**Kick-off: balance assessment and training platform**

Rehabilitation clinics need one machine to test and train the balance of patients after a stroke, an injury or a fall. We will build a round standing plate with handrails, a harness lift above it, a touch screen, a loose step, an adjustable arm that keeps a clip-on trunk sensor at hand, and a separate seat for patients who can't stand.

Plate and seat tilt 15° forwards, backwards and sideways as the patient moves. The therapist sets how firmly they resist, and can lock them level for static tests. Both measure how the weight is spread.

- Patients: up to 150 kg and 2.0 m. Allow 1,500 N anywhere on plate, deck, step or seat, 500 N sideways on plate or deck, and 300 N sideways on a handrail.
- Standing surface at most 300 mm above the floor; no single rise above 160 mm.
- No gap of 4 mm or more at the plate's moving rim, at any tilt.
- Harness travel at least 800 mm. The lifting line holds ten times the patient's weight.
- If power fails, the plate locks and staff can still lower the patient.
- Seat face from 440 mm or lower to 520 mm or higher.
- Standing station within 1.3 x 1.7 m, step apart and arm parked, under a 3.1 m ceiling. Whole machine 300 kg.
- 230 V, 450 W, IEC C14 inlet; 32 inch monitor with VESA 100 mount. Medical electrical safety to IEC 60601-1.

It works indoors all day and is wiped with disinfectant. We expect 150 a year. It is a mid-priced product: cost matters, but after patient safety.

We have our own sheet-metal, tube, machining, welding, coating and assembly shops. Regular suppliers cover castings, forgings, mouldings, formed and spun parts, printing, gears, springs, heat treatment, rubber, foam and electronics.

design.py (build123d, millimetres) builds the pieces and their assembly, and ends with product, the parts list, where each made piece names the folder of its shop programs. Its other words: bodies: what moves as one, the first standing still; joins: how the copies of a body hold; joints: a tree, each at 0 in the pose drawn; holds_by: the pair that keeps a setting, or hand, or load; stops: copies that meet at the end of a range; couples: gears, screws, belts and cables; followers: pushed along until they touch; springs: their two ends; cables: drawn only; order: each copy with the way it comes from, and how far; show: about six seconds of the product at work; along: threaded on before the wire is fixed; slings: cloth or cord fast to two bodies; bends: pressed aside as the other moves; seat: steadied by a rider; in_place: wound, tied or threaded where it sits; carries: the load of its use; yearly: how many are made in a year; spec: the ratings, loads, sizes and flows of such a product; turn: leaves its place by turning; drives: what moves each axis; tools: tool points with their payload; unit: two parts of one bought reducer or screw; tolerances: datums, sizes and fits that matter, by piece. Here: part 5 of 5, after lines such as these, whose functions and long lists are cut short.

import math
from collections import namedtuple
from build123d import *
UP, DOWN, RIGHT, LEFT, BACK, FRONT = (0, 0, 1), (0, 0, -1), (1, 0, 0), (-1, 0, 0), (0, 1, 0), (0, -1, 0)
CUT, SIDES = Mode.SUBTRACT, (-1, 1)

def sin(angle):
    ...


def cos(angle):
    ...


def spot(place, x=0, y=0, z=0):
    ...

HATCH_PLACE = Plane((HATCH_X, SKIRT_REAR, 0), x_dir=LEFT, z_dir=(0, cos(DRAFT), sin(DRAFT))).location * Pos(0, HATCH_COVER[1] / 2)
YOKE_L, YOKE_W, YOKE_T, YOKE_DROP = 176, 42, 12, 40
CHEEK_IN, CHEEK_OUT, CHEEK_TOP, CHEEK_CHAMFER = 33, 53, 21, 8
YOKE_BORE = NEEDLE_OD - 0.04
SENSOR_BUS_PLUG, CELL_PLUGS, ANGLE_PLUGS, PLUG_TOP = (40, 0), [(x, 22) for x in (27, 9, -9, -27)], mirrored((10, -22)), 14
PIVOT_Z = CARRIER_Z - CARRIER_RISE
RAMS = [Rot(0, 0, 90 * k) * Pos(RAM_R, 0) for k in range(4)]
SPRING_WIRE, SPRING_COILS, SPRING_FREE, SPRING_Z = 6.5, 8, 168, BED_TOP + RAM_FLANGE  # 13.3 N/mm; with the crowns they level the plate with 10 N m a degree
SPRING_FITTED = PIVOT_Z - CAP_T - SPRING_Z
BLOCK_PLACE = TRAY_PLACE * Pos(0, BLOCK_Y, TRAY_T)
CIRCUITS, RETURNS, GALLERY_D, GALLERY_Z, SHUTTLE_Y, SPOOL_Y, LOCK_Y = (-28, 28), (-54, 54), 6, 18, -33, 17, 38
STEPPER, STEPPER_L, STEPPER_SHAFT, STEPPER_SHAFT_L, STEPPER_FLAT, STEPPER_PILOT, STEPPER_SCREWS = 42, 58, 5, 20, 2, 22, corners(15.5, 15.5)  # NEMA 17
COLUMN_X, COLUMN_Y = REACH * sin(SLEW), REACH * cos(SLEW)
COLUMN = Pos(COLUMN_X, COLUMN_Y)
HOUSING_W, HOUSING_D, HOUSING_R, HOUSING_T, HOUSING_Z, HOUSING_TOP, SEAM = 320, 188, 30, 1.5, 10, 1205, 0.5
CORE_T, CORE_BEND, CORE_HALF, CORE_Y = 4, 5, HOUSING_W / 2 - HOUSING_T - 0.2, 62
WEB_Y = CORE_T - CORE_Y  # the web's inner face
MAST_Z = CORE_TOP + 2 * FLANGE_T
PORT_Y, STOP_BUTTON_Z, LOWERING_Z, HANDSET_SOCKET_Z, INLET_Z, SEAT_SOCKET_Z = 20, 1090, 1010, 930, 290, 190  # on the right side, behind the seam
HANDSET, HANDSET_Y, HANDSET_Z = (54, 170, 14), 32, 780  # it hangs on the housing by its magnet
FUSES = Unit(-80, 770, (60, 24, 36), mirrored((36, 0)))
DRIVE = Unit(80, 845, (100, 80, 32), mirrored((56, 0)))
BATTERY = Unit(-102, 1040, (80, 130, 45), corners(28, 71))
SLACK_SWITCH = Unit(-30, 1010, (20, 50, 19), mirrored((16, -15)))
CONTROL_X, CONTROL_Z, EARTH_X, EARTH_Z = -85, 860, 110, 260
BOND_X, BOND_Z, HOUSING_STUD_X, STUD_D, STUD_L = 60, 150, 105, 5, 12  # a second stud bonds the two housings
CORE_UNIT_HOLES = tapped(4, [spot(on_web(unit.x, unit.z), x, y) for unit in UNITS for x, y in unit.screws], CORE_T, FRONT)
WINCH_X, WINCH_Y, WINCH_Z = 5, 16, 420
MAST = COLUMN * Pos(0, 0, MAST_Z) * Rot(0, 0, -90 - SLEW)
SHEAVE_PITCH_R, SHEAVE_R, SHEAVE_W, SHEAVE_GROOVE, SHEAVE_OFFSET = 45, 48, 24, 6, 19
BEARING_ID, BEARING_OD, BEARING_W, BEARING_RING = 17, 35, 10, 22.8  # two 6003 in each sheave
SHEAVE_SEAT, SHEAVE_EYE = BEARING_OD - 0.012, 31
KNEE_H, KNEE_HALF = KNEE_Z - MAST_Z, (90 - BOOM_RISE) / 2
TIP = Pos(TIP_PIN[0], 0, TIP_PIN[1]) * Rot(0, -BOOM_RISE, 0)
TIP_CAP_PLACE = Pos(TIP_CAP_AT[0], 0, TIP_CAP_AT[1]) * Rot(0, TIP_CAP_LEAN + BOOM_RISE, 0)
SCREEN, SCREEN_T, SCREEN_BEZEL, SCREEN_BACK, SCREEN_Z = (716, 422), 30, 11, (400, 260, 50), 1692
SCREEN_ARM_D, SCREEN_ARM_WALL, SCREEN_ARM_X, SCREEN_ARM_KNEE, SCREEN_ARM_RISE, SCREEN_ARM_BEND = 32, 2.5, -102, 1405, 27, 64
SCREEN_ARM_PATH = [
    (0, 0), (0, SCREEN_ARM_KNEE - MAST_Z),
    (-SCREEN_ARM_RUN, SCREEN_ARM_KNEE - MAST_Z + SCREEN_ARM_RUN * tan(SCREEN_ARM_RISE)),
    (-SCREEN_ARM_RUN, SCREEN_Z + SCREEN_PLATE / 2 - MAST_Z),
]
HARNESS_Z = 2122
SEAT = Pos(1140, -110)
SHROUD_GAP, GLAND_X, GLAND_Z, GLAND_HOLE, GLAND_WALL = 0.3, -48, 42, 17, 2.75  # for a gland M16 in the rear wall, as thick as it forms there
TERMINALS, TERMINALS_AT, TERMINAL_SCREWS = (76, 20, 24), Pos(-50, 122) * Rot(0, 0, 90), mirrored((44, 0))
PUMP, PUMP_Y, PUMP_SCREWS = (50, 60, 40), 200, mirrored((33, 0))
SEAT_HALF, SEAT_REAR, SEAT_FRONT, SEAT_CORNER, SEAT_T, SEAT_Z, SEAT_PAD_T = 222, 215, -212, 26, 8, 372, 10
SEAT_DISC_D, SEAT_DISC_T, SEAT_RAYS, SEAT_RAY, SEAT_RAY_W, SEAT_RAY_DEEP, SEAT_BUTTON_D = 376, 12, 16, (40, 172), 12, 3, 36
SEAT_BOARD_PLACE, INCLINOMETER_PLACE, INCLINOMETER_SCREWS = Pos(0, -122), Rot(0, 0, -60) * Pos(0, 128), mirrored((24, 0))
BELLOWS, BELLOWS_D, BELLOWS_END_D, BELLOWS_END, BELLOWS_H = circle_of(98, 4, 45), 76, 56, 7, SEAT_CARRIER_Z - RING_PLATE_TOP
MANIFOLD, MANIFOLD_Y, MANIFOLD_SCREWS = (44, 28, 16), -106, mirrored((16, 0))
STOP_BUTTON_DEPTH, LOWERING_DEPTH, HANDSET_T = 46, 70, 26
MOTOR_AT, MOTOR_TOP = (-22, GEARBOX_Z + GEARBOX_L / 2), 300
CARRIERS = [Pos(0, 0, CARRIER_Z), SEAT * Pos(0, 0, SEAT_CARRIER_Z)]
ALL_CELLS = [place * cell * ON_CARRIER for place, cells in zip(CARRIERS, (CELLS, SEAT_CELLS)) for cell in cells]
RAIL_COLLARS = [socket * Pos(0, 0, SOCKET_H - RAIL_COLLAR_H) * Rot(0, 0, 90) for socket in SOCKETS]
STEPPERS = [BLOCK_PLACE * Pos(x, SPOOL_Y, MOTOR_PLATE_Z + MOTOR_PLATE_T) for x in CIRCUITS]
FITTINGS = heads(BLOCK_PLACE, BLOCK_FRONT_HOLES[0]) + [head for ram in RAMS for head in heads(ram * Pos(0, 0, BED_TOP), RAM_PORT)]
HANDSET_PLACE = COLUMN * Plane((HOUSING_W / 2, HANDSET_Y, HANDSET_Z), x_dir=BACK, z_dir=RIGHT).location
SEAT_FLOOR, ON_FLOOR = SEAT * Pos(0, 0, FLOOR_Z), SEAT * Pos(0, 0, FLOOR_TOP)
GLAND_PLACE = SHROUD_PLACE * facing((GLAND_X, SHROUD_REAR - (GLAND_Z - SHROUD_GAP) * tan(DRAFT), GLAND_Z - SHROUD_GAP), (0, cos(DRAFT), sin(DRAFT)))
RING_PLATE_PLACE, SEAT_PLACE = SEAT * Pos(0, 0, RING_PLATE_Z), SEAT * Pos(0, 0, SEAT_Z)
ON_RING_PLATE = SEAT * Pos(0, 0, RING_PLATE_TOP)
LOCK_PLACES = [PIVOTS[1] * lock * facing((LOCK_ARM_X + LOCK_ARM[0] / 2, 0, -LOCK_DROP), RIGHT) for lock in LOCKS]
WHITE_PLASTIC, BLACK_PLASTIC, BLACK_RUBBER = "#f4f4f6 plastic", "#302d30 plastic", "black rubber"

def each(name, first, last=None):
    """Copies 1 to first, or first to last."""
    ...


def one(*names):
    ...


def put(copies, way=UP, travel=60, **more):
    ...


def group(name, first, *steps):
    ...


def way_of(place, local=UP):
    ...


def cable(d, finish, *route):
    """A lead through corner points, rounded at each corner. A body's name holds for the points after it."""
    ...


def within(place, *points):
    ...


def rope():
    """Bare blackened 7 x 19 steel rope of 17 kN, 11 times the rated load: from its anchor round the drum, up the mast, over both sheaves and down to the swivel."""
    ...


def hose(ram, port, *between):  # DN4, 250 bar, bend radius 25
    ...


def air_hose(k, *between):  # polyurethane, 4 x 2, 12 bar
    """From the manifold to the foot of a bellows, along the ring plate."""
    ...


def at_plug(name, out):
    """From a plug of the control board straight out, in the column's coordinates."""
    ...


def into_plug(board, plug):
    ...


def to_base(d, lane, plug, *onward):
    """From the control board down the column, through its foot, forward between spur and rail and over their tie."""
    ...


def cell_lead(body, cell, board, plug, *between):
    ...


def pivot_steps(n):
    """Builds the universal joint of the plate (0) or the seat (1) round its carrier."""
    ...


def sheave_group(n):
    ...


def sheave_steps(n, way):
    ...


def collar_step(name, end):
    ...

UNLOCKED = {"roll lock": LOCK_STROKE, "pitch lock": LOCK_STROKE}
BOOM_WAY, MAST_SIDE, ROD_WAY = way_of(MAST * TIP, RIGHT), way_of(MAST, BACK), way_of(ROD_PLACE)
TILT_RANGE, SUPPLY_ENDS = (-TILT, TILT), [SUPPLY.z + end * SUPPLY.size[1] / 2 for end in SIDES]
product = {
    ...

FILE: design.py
    "springs": [
        *[{"copy": f"Centring spring-{k + 1}", "from": ["frame", spot(ram, z=SPRING_Z)], "to": [f"ram {k + 1}", spot(ram, z=SPRING_Z + SPRING_FITTED)]} for k, ram in enumerate(RAMS)],
        *[{"copy": f"Air bellows-{k + 1}", "from": ["seat lift", spot(ON_RING_PLATE, x, y)], "to": ["seat", spot(ON_RING_PLATE, x, y, BELLOWS_H)]} for k, (x, y) in enumerate(BELLOWS)],
    ],
    "bends": [["Seat gaiter-1", copy] for copy in each("Seat lock pin", 2)],
    "slings": [["Seat gaiter-1", "seat lift", "seat"]],
    "drives": [
        {"joint": "winch", "by": ["Winch gearmotor-1", "Winch shaft-1"], "rated": 100, "peak": 100, "speed": 36, "brake": True},  # the drive's limit of 10 A allows no higher peak
        {"joint": "seat height", "by": ["Lift column-1", "Lift tube-1"], "rated": 2000, "peak": 2600, "speed": 10, "brake": True},
        *[{"joint": name, "by": [f"Stepper-{k + 1}", f"Stepper shaft-{k + 1}"], "rated": 0.3, "peak": 0.45, "speed": 180, "brake": False} for k, name in enumerate(("roll throttle", "pitch throttle"))],
    ],
    "tools": [
        {"on": "Harness bar-1", "at": (0, 0, HARNESS_Z), "payload_kg": 150},
        {"on": "Seat disc-1", "at": spot(SEAT_PLACE, z=SEAT_T + SEAT_DISC_T), "payload_kg": 150},
    ],
    "tolerances": {
        "Sheave": {"features": [{"at": (SHEAVE_SEAT / 2, 0, side * (SHEAVE_W - BEARING_W) / 2), "size": "JS6"} for side in SIDES]},
        "Yoke": {"features": [{"at": (side * (CHEEK_IN + CHEEK_OUT) / 2, 0, YOKE_BORE / 2), "size": "JS6"} for side in SIDES]},
    },
    # Supply rails
    #   230 V 2.0 A  mains inlet (switch, fuses, filter) to the power supply; its earth to a stud on the core, and from a second stud to both housings
    #   24 V 15.8 A  power supply to the contactor, and through three 5 A fuses to computer and screen (3 A), control board, and battery charger (0.3 A)
    #                the stop buttons of column and handset lie in series in the contactor's coil
    #   24 V cut     one pole of the contactor feeds the motor drive (limited to 10 A), the other the control board's steppers and outputs (J2, 2.3 A)
    #   24 V battery  while the lowering switch is held, it takes both leads of winch motor and brake off drive and board and feeds them from the battery, downward only (4 A)
    #   12 V 0.5 A   control board J5 and J9 to the sensor boards' J1, with RS-485 in the same lead
    # Loads and sensors
    #   winch motor 10 A, its encoder and limits: motor drive, channel 1;  winch brake 0.4 A: control board J8
    #   seat column 2.5 A and its encoder: motor drive, channel 2, by the seat lead;  pump, air manifold and pressure sensor: control board J9, by the seat lead
    #   steppers 1.2 A and their encoders: control board J3, J4;  lock valves 0.5 A: J6, J7;  slack rope switch: J11;  RS-485 to drive and computer: J10
    #   load cells: sensor boards J2 to J5;  angle sensors or inclinometer: J6, J7
    #   handset: the motor drive's hold-to-run inputs, by its socket;  touch screen: computer, by USB in the screen's lead
    # On each board, plugs of one series and pin count have one pin-out: a lead in the wrong socket meets no other voltage
    # The drive runs winch and seat column one at a time. Leads are tied to core, frame and carriers; the ties are left out
    "cables": [
        rope(),
        # The hoses lie low under the apron, and climb over the bed's tubes only outside its reach
        hose(2, 0, (-315, -108, 40), (-315, 150, 40), (-315, 215, 64), (-315, 315, 64), (-249, 365, 98)),
        hose(0, 1, (285, 108, 40), (285, 170, 40), (285, 218, 62), (285, 305, 62), (-223, 305, 62), (-223, 368, 98)),
        hose(1, 2, (-145, 187, 40), (-225, 187, 40), (-285, 187, 62), (-285, 260, 66), (-285, 325, 120), (-167, 360, 124)),
        hose(3, 3, (145, -187, 40), (310, -187, 40), (310, 160, 40), (310, 215, 62), (310, 325, 62), (-141, 325, 62), (-141, 376, 98)),
        cable(7, BLACK_PLASTIC, *within(COLUMN, (CORE_HALF - 40, PORT_Y, INLET_Z + 8), (60, PORT_Y, INLET_Z + 8), (-60, 25, 325), (-128, -15, 335), (-128, -38, 470), (-128, -38, SUPPLY_ENDS[0]))),

        cable(3, "green plastic", *within(COLUMN, (CORE_HALF - 40, PORT_Y, INLET_Z - 14), (90, PORT_Y, INLET_Z - 14), (90, -20, EARTH_Z), (EARTH_X, -28, EARTH_Z), (EARTH_X, -46, EARTH_Z))),
        cable(3, "green plastic", *within(COLUMN, (BOND_X, -46, BOND_Z), (BOND_X, -20, BOND_Z), (85, 10, 125), (HOUSING_STUD_X, 45, BOND_Z), (HOUSING_STUD_X, HOUSING_D / 2 - STUD_L, BOND_Z))),
        cable(3, "green plastic", *within(COLUMN, (BOND_X, -67, BOND_Z), (BOND_X, -78, BOND_Z), (BOND_X, -78, 260), (HOUSING_STUD_X - 22, -78, 260), (HOUSING_STUD_X - 22, -84, BOND_Z), (HOUSING_STUD_X - STUD_D / 2, -84, BOND_Z))),
        cable(6, "red plastic", *within(COLUMN, (-105, -35, SUPPLY_ENDS[0]), (-105, -35, 285))),
        cable(5, "red plastic", *within(COLUMN, (FUSES.x, -38, SUPPLY_ENDS[1]), (FUSES.x, -38, FUSES.z - FUSES.size[1] / 2))),
        cable(6, "red plastic", *within(COLUMN, (-88, -20, 285), (-88, -20, 320), (-92, 40, 360), (-92, 40, 760), (45, 30, 775), (45, -42, 775), (45, -42, 805))),
        cable(5, "red plastic", *within(COLUMN, (-110, -8, 285), (-110, -8, 310), (-112, 15, 350), (-112, 15, 790), *at_plug("contactor", 48)[::-1])),
        cable(5, "red plastic", *within(COLUMN, (-75, WEB_Y + FUSES.size[2], FUSES.z), (-75, 5, FUSES.z), *at_plug("supply", 63)[::-1])),
        cable(5, "red plastic", *within(COLUMN, (-58, WEB_Y + FUSES.size[2], FUSES.z), (-58, 5, FUSES.z), (-45, 14, 800), (35, 10, 895), (35, -35, 900), (35, -35, 925))),
        cable(5, "yellow plastic", *within(COLUMN, (CORE_HALF - STOP_BUTTON_DEPTH, PORT_Y, STOP_BUTTON_Z), (80, PORT_Y, STOP_BUTTON_Z), (-125, 60, 1060), (-125, 60, 180), (-95, -10, 180), (-95, -10, 215))),
        cable(4, "yellow plastic", *within(COLUMN, (122, PORT_Y + 10, STOP_BUTTON_Z), (122, 55, STOP_BUTTON_Z), (122, 55, HANDSET_SOCKET_Z), (142, 45, HANDSET_SOCKET_Z), (142, PORT_Y + 9, HANDSET_SOCKET_Z))),
        cable(5, BLACK_PLASTIC, *within(COLUMN, (CORE_HALF - 24, PORT_Y, HANDSET_SOCKET_Z), (112, PORT_Y, HANDSET_SOCKET_Z), (112, PORT_Y, 865), (112, WEB_Y + DRIVE.size[2], 865))),
        # The handset's coiled lead stretches to 3 m, to plate, step and seat; it is drawn plain
        cable(5, "light grey plastic", *within(COLUMN, (CORE_HALF + 46, PORT_Y, HANDSET_SOCKET_Z), (CORE_HALF + 68, PORT_Y, HANDSET_SOCKET_Z), (CORE_HALF + 68, HANDSET_Y, 450)),
              *within(HANDSET_PLACE, (0, 450 - HANDSET_Z, HANDSET_T / 2), (0, -HANDSET[1] / 2, HANDSET_T / 2))),
        cable(4, "red plastic", *within(COLUMN, (-95, WEB_Y + FUSES.size[2], FUSES.z), (-95, 52, FUSES.z), (-100, 52, 1000), (-100, WEB_Y + BATTERY.size[2], 1000))),
        cable(5, "red plastic", *within(COLUMN, (-80, WEB_Y + BATTERY.size[2], LOWERING_Z), (-80, PORT_Y, LOWERING_Z), (CORE_HALF - LOWERING_DEPTH, PORT_Y, LOWERING_Z))),
        cable(7, BLACK_PLASTIC, *within(COLUMN, (70, WEB_Y + DRIVE.size[2], 865), (70, PORT_Y, 865), (94, PORT_Y, 960), (94, PORT_Y, LOWERING_Z - 10))),
        cable(8, BLACK_PLASTIC, *within(COLUMN, (98, PORT_Y + 10, LOWERING_Z), (98, 64, LOWERING_Z), (84, 64, 840), (84, -14, 770), (84, -14, WINCH_Z + MOTOR_TOP))),
        cable(5, BLACK_PLASTIC, *within(COLUMN, (92, -35, 805), (92, -35, 785), (100, 2, 750), (100, 2, WINCH_Z + MOTOR_TOP))),
        cable(4, BLACK_PLASTIC, *within(COLUMN, *at_plug("brake", 53), (-20, 8, 940), (108, 4, 960), (108, PORT_Y, 980), (108, PORT_Y, LOWERING_Z - 10))),
        cable(4, "blue plastic", *within(COLUMN, *at_plug("bus", 58), (17, 0, 860), (17, -40, 860), (30, -40, 860))),
        cable(4, "blue plastic", *within(COLUMN, (100, -38, 885), (100, -38, 925))),
        cable(4, BLACK_PLASTIC, *within(COLUMN, *at_plug("slack rope", 38), (-60, -20, 950), (SLACK_SWITCH.x, -46, 960), (SLACK_SWITCH.x, -46, 985))),
        cable(7, BLACK_PLASTIC, *within(COLUMN, (60, -35, 1055), (60, -35, 1085), (30, 25, 1110), (SCREEN_ARM_X, 0, 1120)),
              *within(COLUMN * Pos(SCREEN_ARM_X, 0, MAST_Z), *[(x, 0, z) for x, z in SCREEN_ARM_PATH[1:3]]), (0, COLUMN_Y, SCREEN_Z + 105), (0, COLUMN_Y - 20, SCREEN_Z + 115)),
        to_base(6, 0, "throttle 1", (290, 615, 110), (-30, 612, 205), *within(STEPPERS[0], (0, 60, 45), (0, STEPPER / 2, 45))),
        to_base(6, 1, "throttle 2", (305, 595, 110), (-30, 577, 191), *within(STEPPERS[1], (55, 0, 30), (STEPPER / 2, 0, 30))),
        to_base(4, 2, "lock 1", (318, 630, 100), (-30, 622, 160), *within(BLOCK_PLACE, (-106, 70, 70), (-106, LOCK_Y, 70), (-106, LOCK_Y, GALLERY_Z + 17))),
        to_base(4, 3, "lock 2", (330, 560, 100), (-30, 560, 150), *within(BLOCK_PLACE, (106, LOCK_Y, 70), (106, LOCK_Y, GALLERY_Z + 17))),
        to_base(5, 4, "plate", (340, 470, 82), (262, 350, 82), (262, 290, 78), (262, 215, 60), (240, 178, 38), (120, 172, 36), (70, 110, 36), (66, 72, 45), (68, 68, 165),
                "plate", (66, 40, 190), (66, 40, 232), (100, 42, 240), *into_plug(0, SENSOR_BUS_PLUG)),
        *[cell_lead("plate", ALL_CELLS[k], 0, k, *between) for k, between in (
            (0, [(100, 55, 238)]), (1, [(-40, 100, 238), (45, 100, 238), (60, 60, 238), (105, 20, 241)]),
            (2, [(-40, -100, 238), (45, -100, 238), (60, -60, 238), (105, -20, 241)]), (3, [(100, -55, 238)]))],
        cable(3, BLACK_PLASTIC, (CHEEK_OUT + 3, 8, PIVOT_Z + 12), (CHEEK_OUT + 3, 8, PIVOT_Z + 26), "plate", (85, 0, 238), *into_plug(0, ANGLE_PLUGS[1])),
        cable(3, BLACK_PLASTIC, "plate", (YOKE_W / 2, CHEEK_OUT + 3, PIVOT_Z), (42, 48, PIVOT_Z), (46, 44, 236), (100, 30, 242), *into_plug(0, ANGLE_PLUGS[0])),
        cable(8, BLACK_PLASTIC, *within(COLUMN, (115, -40, 805), (115, -40, 785), (138, 45, 740), (138, 45, 240), (95, 45, SEAT_SOCKET_Z + 14), (100, PORT_Y, SEAT_SOCKET_Z), (CORE_HALF - 24, PORT_Y, SEAT_SOCKET_Z))),
        cable(5, BLACK_PLASTIC, *within(COLUMN, *at_plug("seat", 78), (-40, 80, 800), (-40, 84, 300), (70, PORT_Y, SEAT_SOCKET_Z - 4), (CORE_HALF - 24, PORT_Y, SEAT_SOCKET_Z - 4))),
        cable(8, "light grey plastic", *within(COLUMN, (CORE_HALF + 46, PORT_Y, SEAT_SOCKET_Z), (CORE_HALF + 90, PORT_Y, SEAT_SOCKET_Z), (CORE_HALF + 110, PORT_Y, 5), (CORE_HALF + 220, -40, 5)),
              *within(SEAT, (GLAND_X, 520, 5)), *within(GLAND_PLACE, (0, 0, 80), (0, 0, -50)),
              *within(ON_FLOOR, (-72, 235, 44), (-72, 175, 52)), *within(ON_FLOOR * TERMINALS_AT, (10, 0, 56), (10, 0, TERMINALS[2]))),
        cable(5, BLACK_PLASTIC, *within(ON_FLOOR, (-40, 125, 18), (-16, 125, 24))),
        cable(4, BLACK_PLASTIC, *within(ON_FLOOR, (-40, 156, 20), (-15, 156, 20), (-15, 156, 58), (-15, PUMP_Y, 58), (-15, PUMP_Y, PUMP[2]))),
        # Leads and air hose are coiled inside the lifting column for its stroke; they are drawn straight
        cable(4, BLACK_PLASTIC, *within(ON_FLOOR, (-40, 108, 5), (5, 108, 4), (5, -4, 4)), "seat lift", *within(ON_RING_PLATE, (5, 2, -16), (5, -64, -16), (5, -64, 8), (28, -62, 20), (28, -44, 38)),
              "seat", *within(SEAT_PLACE, (28, -44, -18), (36, -64, -9)), *into_plug(1, SENSOR_BUS_PLUG)),
        cable(3, BLACK_PLASTIC, *within(ON_FLOOR, (-40, 100, 5), (0, 100, 4), (0, 2, 4)), "seat lift", *within(ON_RING_PLATE, (0, 8, -16), (0, -70, -16), (0, -70, 9), (0, MANIFOLD_Y + MANIFOLD[1] / 2, 9))),
        cable(4, "blue plastic", *within(ON_FLOOR, (-5, PUMP_Y - PUMP[1] / 2, 11), (-5, 92, 11), (-5, 72, 4), (-5, -4, 4)), "seat lift", *within(ON_RING_PLATE, (-5, 2, -16), (-5, -68, -16), (-5, -68, 9), (-5, MANIFOLD_Y + MANIFOLD[1] / 2, 9))),
        *[air_hose(k, *[(side * x, y) for x, y in way]) for side, far, near in ((1, 0, 3), (-1, 1, 2)) for k, way in (
            (far, [(17, MANIFOLD_Y + MANIFOLD[1] / 2), (19, -58), (38, -26), (98, -26), (98, 26)]), (near, [(MANIFOLD[0] / 2, -98), (36, -96)]))],
        *[cell_lead("seat", ALL_CELLS[k], 1, 7 - k, *within(SEAT_PLACE, *between)) for k, between in (
            (4, [(-70, 60, -10), (-50, -50, -8)]), (5, [(-45, -95, -5)]), (6, [(110, 10, -8), (60, -20, -5), (20, -70, -4)]))],
        *[cable(3, BLACK_PLASTIC, "seat", *within(CARRIERS[1] * INCLINOMETER_PLACE, (x, -15, 22), (x, -40, 24)), *within(SEAT_PLACE, (40 - x, -60, -5)), *into_plug(1, plug))
          for x, plug in zip((5, -5), ANGLE_PLUGS)],  # one for each axis
    ],
    "order": [
        {"put": ["Right rail-1"]}, put(each("Cross tube", 4), LEFT), put("Spur-1", BACK), put("Tie tube-1"), put("Rear tube-1", LEFT), put("Left rail-1", LEFT),
        put("Bed plate-1"), put("Pedestal-1"), put("Pedestal plate-1"), put(each("Stop post", 4)), put(["Column plate-1", "Valve tray-1"]),
        put(each("Foot lug", 6)), put(each("Deck post", 9) + each("Leg socket", 2) + each("Post socket", 2)),
        put(each("Levelling foot", 6), DOWN),
        *[group(f"ram {n}", [f"Ram barrel-{n}", f"Ram plunger-{n}"], put(f"Hose fitting-{n + 4}", way_of(FITTINGS[n + 3]), 20)) for n in (1, 2, 3, 4)],
        put([f"@ram {n}" for n in (1, 2, 3, 4)], UP, 160), put(each("Ram screw", 8)), put(each("Centring spring", 4), UP, 160), put(each("Ram cap", 4)),  # the caps with thread lock
        put("Stop ring-1", UP, 100), put(each("Stop ring screw", 4)), put("Stop pad-1", UP, 100),
        group("valve motors", "Motor plate-1", *[put([f"Stepper-{n}", f"Stepper shaft-{n}"]) for n in (1, 2)], put(each("Stepper screw", 8), DOWN)),
        # Each spool goes in with its upper seal, and on through the block until its lower groove is out for the other
        group("valves", "Valve block-1", put(each("Throttle spool", 2)), {"put": each("Spool seal", 4), "in_place": "opened"}, put(each("Spool coupling", 2), UP, 20),
              put(each("Motor spacer", 4)), put("@valve motors"), put(each("Motor plate screw", 4)), put(each("Spool set screw", 4), FRONT, 15),
              put(each("Hose fitting", 4), FRONT), put(each("Fill coupling", 4), BACK), put(each("Accumulator", 2)),
              put(one("Shuttle valve", "Lock valve"), LEFT), put(["Shuttle valve-2", "Lock valve-2"], RIGHT)),
        put("@valves", UP, 150), put(each("Valve block screw", 2)),
        *pivot_steps(0), put("@plate pivot", UP, 120), put(each("Yoke screw", 4), UP, 80),
        group("disc", "Disc-1", put("Disc apron-1", DOWN), put(each("Apron screw", 6), DOWN, 20)),
        put(each("Cell washer", 4)), put("@disc", UP, 150), put(each("Disc screw", 4)), put("Tread-1"),
        group("core", "Column core-1", put("Column flange-1", DOWN), put("Column plate-2"), put("Arm pad-1", FRONT), put("Foot grommet-1", UP, 20), put("Screen arm grommet-2", DOWN, 20)),
        group("outboard cheek", "Winch cheek-2", put(["Outboard bearing housing-1", "Outboard bearing ring-1"], LEFT), put(each("Outboard screw", 2), LEFT)),
        group("winch", "Winch cheek-1", put(["Winch gearmotor-1", "Winch shaft-1"], RIGHT, 130), put(each("Gearmotor screw", 4), RIGHT, 90),
              put("Drum key-1", BACK, 20), put("Slip hub-1", LEFT, 120), put("Drum set screw-1", BACK, 40), put("Rope drum-1", LEFT, 120), put("Slip hub nut-1", LEFT, 120),
              put("@outboard cheek", LEFT)),
        put("@core", UP, 200), put(each("Column screw", 6)), put("@winch", BACK, 200), put(each("Winch screw", 4), FRONT, 20),
        put(one("Power supply", "Fuse block", "Computer", "Motor drive", "Contactor", "Battery module"), BACK, 200), put(one("Slack rope switch", "Slack rope lever"), BACK, 200),
        put(each("Unit screw", len(CORE_UNIT_HOLES.points)), BACK, 20),
        put(each("Earth stud", 2), FRONT, 20), put(each("Earth nut", 2), BACK, 20),
        put(each("Board spacer", 9, 12), BACK, 20), put("Control board-1", BACK, 200), put(each("Board screw", 9, 12), BACK, 20),
        put(one("Stop button", "Lowering switch", "Mains inlet", "Seat socket", "Handset socket"), RIGHT, 80), put(each("Stop button nut", 2), LEFT, 70), put(each("Panel screw", 6), RIGHT, 20),
        sheave_group(1), sheave_group(2),
        group("mast", "Column flange-2", put("Mast-1"), put("Screen arm-1"), put("Screen plate-1", FRONT), put("Screen arm grommet-1", UP, 20),
              *sheave_steps(1, way_of(MAST, (cos(KNEE_HALF), 0, -sin(KNEE_HALF)))), *sheave_steps(2, BOOM_WAY), put("Boom head-1", BOOM_WAY, 100),
              put("Boom head screw-1", -Vector(MAST_SIDE), 20), put("Boom head screw-2", MAST_SIDE, 20), put("Tip cap-1", way_of(MAST * TIP * TIP_CAP_PLACE), 20)),
        put("@mast", UP, 100), put(each("Column screw", 7, 12)),
        group("harness", "Harness bar-1", put("Rope swivel-1"), put("Spreader plate-1", DOWN, 30), put("Swivel nut-1", DOWN, 30),
              *[put([f"Sling-{n}", f"Karabiner-{n}"], DOWN) for n in (1, 2, 3, 4)], put(each("Sling screw", 2), FRONT, 25), put(each("Sling screw", 3, 4), BACK, 25),
              put(each("Sling nut", 2), BACK, 20), put(each("Sling nut", 3, 4), FRONT, 20), put("Bar cover-1", UP, 150), put(each("Bar cover screw", 2))),
        put("@harness", DOWN, 100), put("Rope clamp screw-1", BACK, 20),  # once the rope is reeved
        group("deck", "Deck-1", put("Base skirt-1", DOWN), put(each("Skirt screw", 4), DOWN, 20), put(each("Ledge plate", 2), DOWN), put(each("Ledge screw", 12), DOWN, 25),
              put(each("Hatch insert", 4), way_of(HATCH_PLACE, DOWN), 15)),
        # Three shims of the gap's thickness centre the well on the apron until the ring's screws are tight
        put("@deck", UP, 300), put(each("Deck screw", 9)), put("Well-1", UP, 130), put("Surround ring-1"), put(each("Ring screw", 6)), put("Deck mat-1"),
        put("Hatch cover-1", BACK, 20), put(each("Hatch screw", 4), way_of(HATCH_PLACE), 20),
        group("front housing", "Front housing-1", put("Housing stud-1", FRONT, 20), put("Earth nut-3", BACK, 20)),
        group("rear housing", "Rear housing-1", put("Housing stud-2", BACK, 20), put("Earth nut-4", FRONT, 20)),
        {"put": ["@front housing"], "turn": {"at": spot(COLUMN, 0, -HOUSING_D / 2, HOUSING_Z), "axis": RIGHT, "angle": 3}, "path": [(0, 0, 250), (0, -150, 0)]},  # leant forward and lifted over the deck
        put("Arm bracket-1", FRONT), put(each("Arm bracket screw", 2), BACK, 30),
        put("@rear housing", BACK, 150), put(each("Housing screw", 6), LEFT, 20), put(each("Housing screw", 7, 12), RIGHT, 20),
        put(each("Collar spacer", 4)), collar_step("Front collar-1", -1), collar_step("Rear collar-1", 1), put(each("Collar screw", 4), UP, 110),
        put(one("Screen", "Screen glass"), FRONT), put(each("Screen screw", 4), BACK, 20), put("Radio receiver-1", BACK, 20),
        group("head", "Head hub-1", put(each("Stop pin", 5, 6), LEFT, 30), put("Friction washer-3", LEFT, 20), put("Head rod-1", ROD_WAY, 250),
              put("Rod marker-1", ROD_WAY, 140), put("Rod marker-2", ROD_WAY, 110), put("Rod grip-1", ROD_WAY), put("Rod knob-1", LEFT, 20),
              put(each("Rod set screw", 3), RIGHT, 20), put("Sensor dock-1", -Vector(ROD_WAY)), put("Dock screw-1", RIGHT, 20), put("Dock magnet-1", BACK, 20), put(one("Trunk sensor", "Trunk sensor clip"), BACK, 20)),
        group("arm", "Arm shoulder-1", put(each("Stop pin", 2), DOWN, 30), put("Friction washer-1", DOWN, 20), put(each("Stop pin", 3, 4), RIGHT, 30), put("Friction washer-2", RIGHT, 20),
              put("Arm link-1", RIGHT, 20), put(["Knob bearing race-2", "Knob bearing-2"], RIGHT, 20), put("Clamp knob-1", RIGHT, 45),
              put("@head", RIGHT, 20), put(["Knob bearing race-3", "Knob bearing-3"], LEFT, 20), put("Clamp knob-2", LEFT, 45)),
        put("@arm", UP, 20), put(one("Knob bearing race", "Knob bearing"), DOWN, 20), put("Swing knob-1", DOWN, 60),
        group("handrails", "Rail bow-1", put(each("Handrail", 2), FRONT), put(each("Rail post", 2), DOWN),
              *[{"put": [f"Rail grip-{n}"], "along": f"Handrail-{n}"} for n in (1, 2)]),
        put(each("Leg collar", 2) + each("Post collar", 2), UP, 20), put("@handrails", UP, 200),
        *[put(f"Rail collar screw-{k + 1}", way_of(collar, BACK), 25) for k, collar in enumerate(RAIL_COLLARS)],
        group("step frame", "Step leg-1", put("Step short rail-1", BACK), put("Step leg-2"), put(each("Step long rail", 2), RIGHT), put(each("Step leg", 3, 4)), put("Step short rail-2", UP)),
        group("step", "@step frame", put("Step plate-1"), put(each("Step screw", 4)), put("Step mat-1"), put(each("Step foot", 4), DOWN)),
        put("@step", FRONT, 100),
        *pivot_steps(1),
        group("back post", "Post foot-1", put("Back post-1"), put("Back post plug-1", UP, 20)),
        group("seat rail", "Seat rail-1", put(each("Seat post", 2), DOWN), put("Rail tab-1", FRONT), put(each("Seat rail plug", 2), FRONT, 20)),
        group("backrest", "Backrest plate-1", put("Backrest pad-1", FRONT)),
        group("seat base", "Ring plate-1", put("Seat gaiter-1", DOWN, 20), put(each("Buffer", 8)), put(each("Lock catch", 2)), put(each("Catch screw", 4)),
              put("Air manifold-1"), put(each("Manifold screw", 2)), put(each("Relief valve", 4), FRONT, 20), put(each("Air bellows", 4))),
        group("seat top", "@seat pivot", put(each("Cell washer", 5, 7)), put("Seat plate-1"), put(each("Disc screw", 5, 7)), put("Seat drum-1", DOWN, 130), put(each("Seat drum screw", 4), DOWN, 15)),
        group("shroud", "Seat shroud-1", put("Lead gland-1", way_of(GLAND_PLACE), 20), put("Gland nut-1", way_of(GLAND_PLACE, DOWN), 20)),
        group("seated unit", "Floor plate-1", put(each("Floor pad", 7), DOWN), put(one("Lift column", "Lift middle tube", "Lift tube")), put("@back post"), put(each("Floor screw", 8)),
              put("Air pump-1"), put(each("Pump screw", 2)), put("Seat terminal block-1"), put(each("Terminal screw", 2)), put(each("Cover spacer", 3)), put("@shroud", UP, 820), put(each("Shroud screw", 3)),
              put("Post boot-1", UP, 740), put("Boot screw-1", BACK, 20), put("@seat base"), put(each("Ring plate screw", 4), UP, 80), put("@seat top", UP, 100),
              put(each("Yoke screw", 9, 12), UP, 130), *[put([f"Seat lock-{k + 1}", f"Seat lock pin-{k + 1}"], way_of(place)) for k, place in enumerate(LOCK_PLACES)],
              put("Seat pad-1"), put("Seat disc-1"), put("Seat button-1"), put("Seat button screw-1"), put("Carrying handle-1"), put("@seat rail", BACK, 30),
              put(each("Seat rail screw", 2), FRONT), put(each("Handle screw", 2) + each("Seat post screw", 2), DOWN, 30), put("@backrest", FRONT), put(each("Backrest screw", 2), BACK, 70)),
        put("@seated unit", RIGHT, 100), put(one("Seat plug", "Handset plug", "Handset"), RIGHT, 20),
    ],
    "show": [
        {"move": {"winch": 300, "knee sheave": 333, "tip sheave": 333, "seat height": 120, **UNLOCKED}, "seconds": 1.5},
        {"move": {"roll throttle": 25, "pitch throttle": 25, "plate pitch": 12, "seat pitch": 12, "arm swing": 30}, "seconds": 1},
        {"move": {"plate pitch": 0, "plate roll": 12, "seat pitch": 0, "seat roll": 12, "arm lift": 25}, "seconds": 0.8},
        {"move": {"plate pitch": -12, "plate roll": 0, "seat pitch": -12, "seat roll": 0, "head tilt": -20}, "seconds": 0.8},
        {"move": {"plate pitch": 0, "plate roll": -12, "seat pitch": 0, "seat roll": -12, "arm lift": 0}, "seconds": 0.8},
        {"move": {"plate roll": 0, "seat roll": 0, "roll throttle": 90, "pitch throttle": 90, "arm swing": 0, "head tilt": 0}, "seconds": 0.6},
        {"move": {"winch": -200, "knee sheave": -222, "tip sheave": -222, "seat height": 0, **dict.fromkeys(UNLOCKED, 0)}, "seconds": 1.5},
    ],
    "carries": [{"on": [copy], "newtons": 1500} for copy in ("Tread-1", "Seat disc-1", "Step mat-1", "Harness bar-1")],
    "spec": {"grams": 300000, "volts": 230, "watts": 450, "mates": [["Screen plate-1", "VESA 100"]]},
}
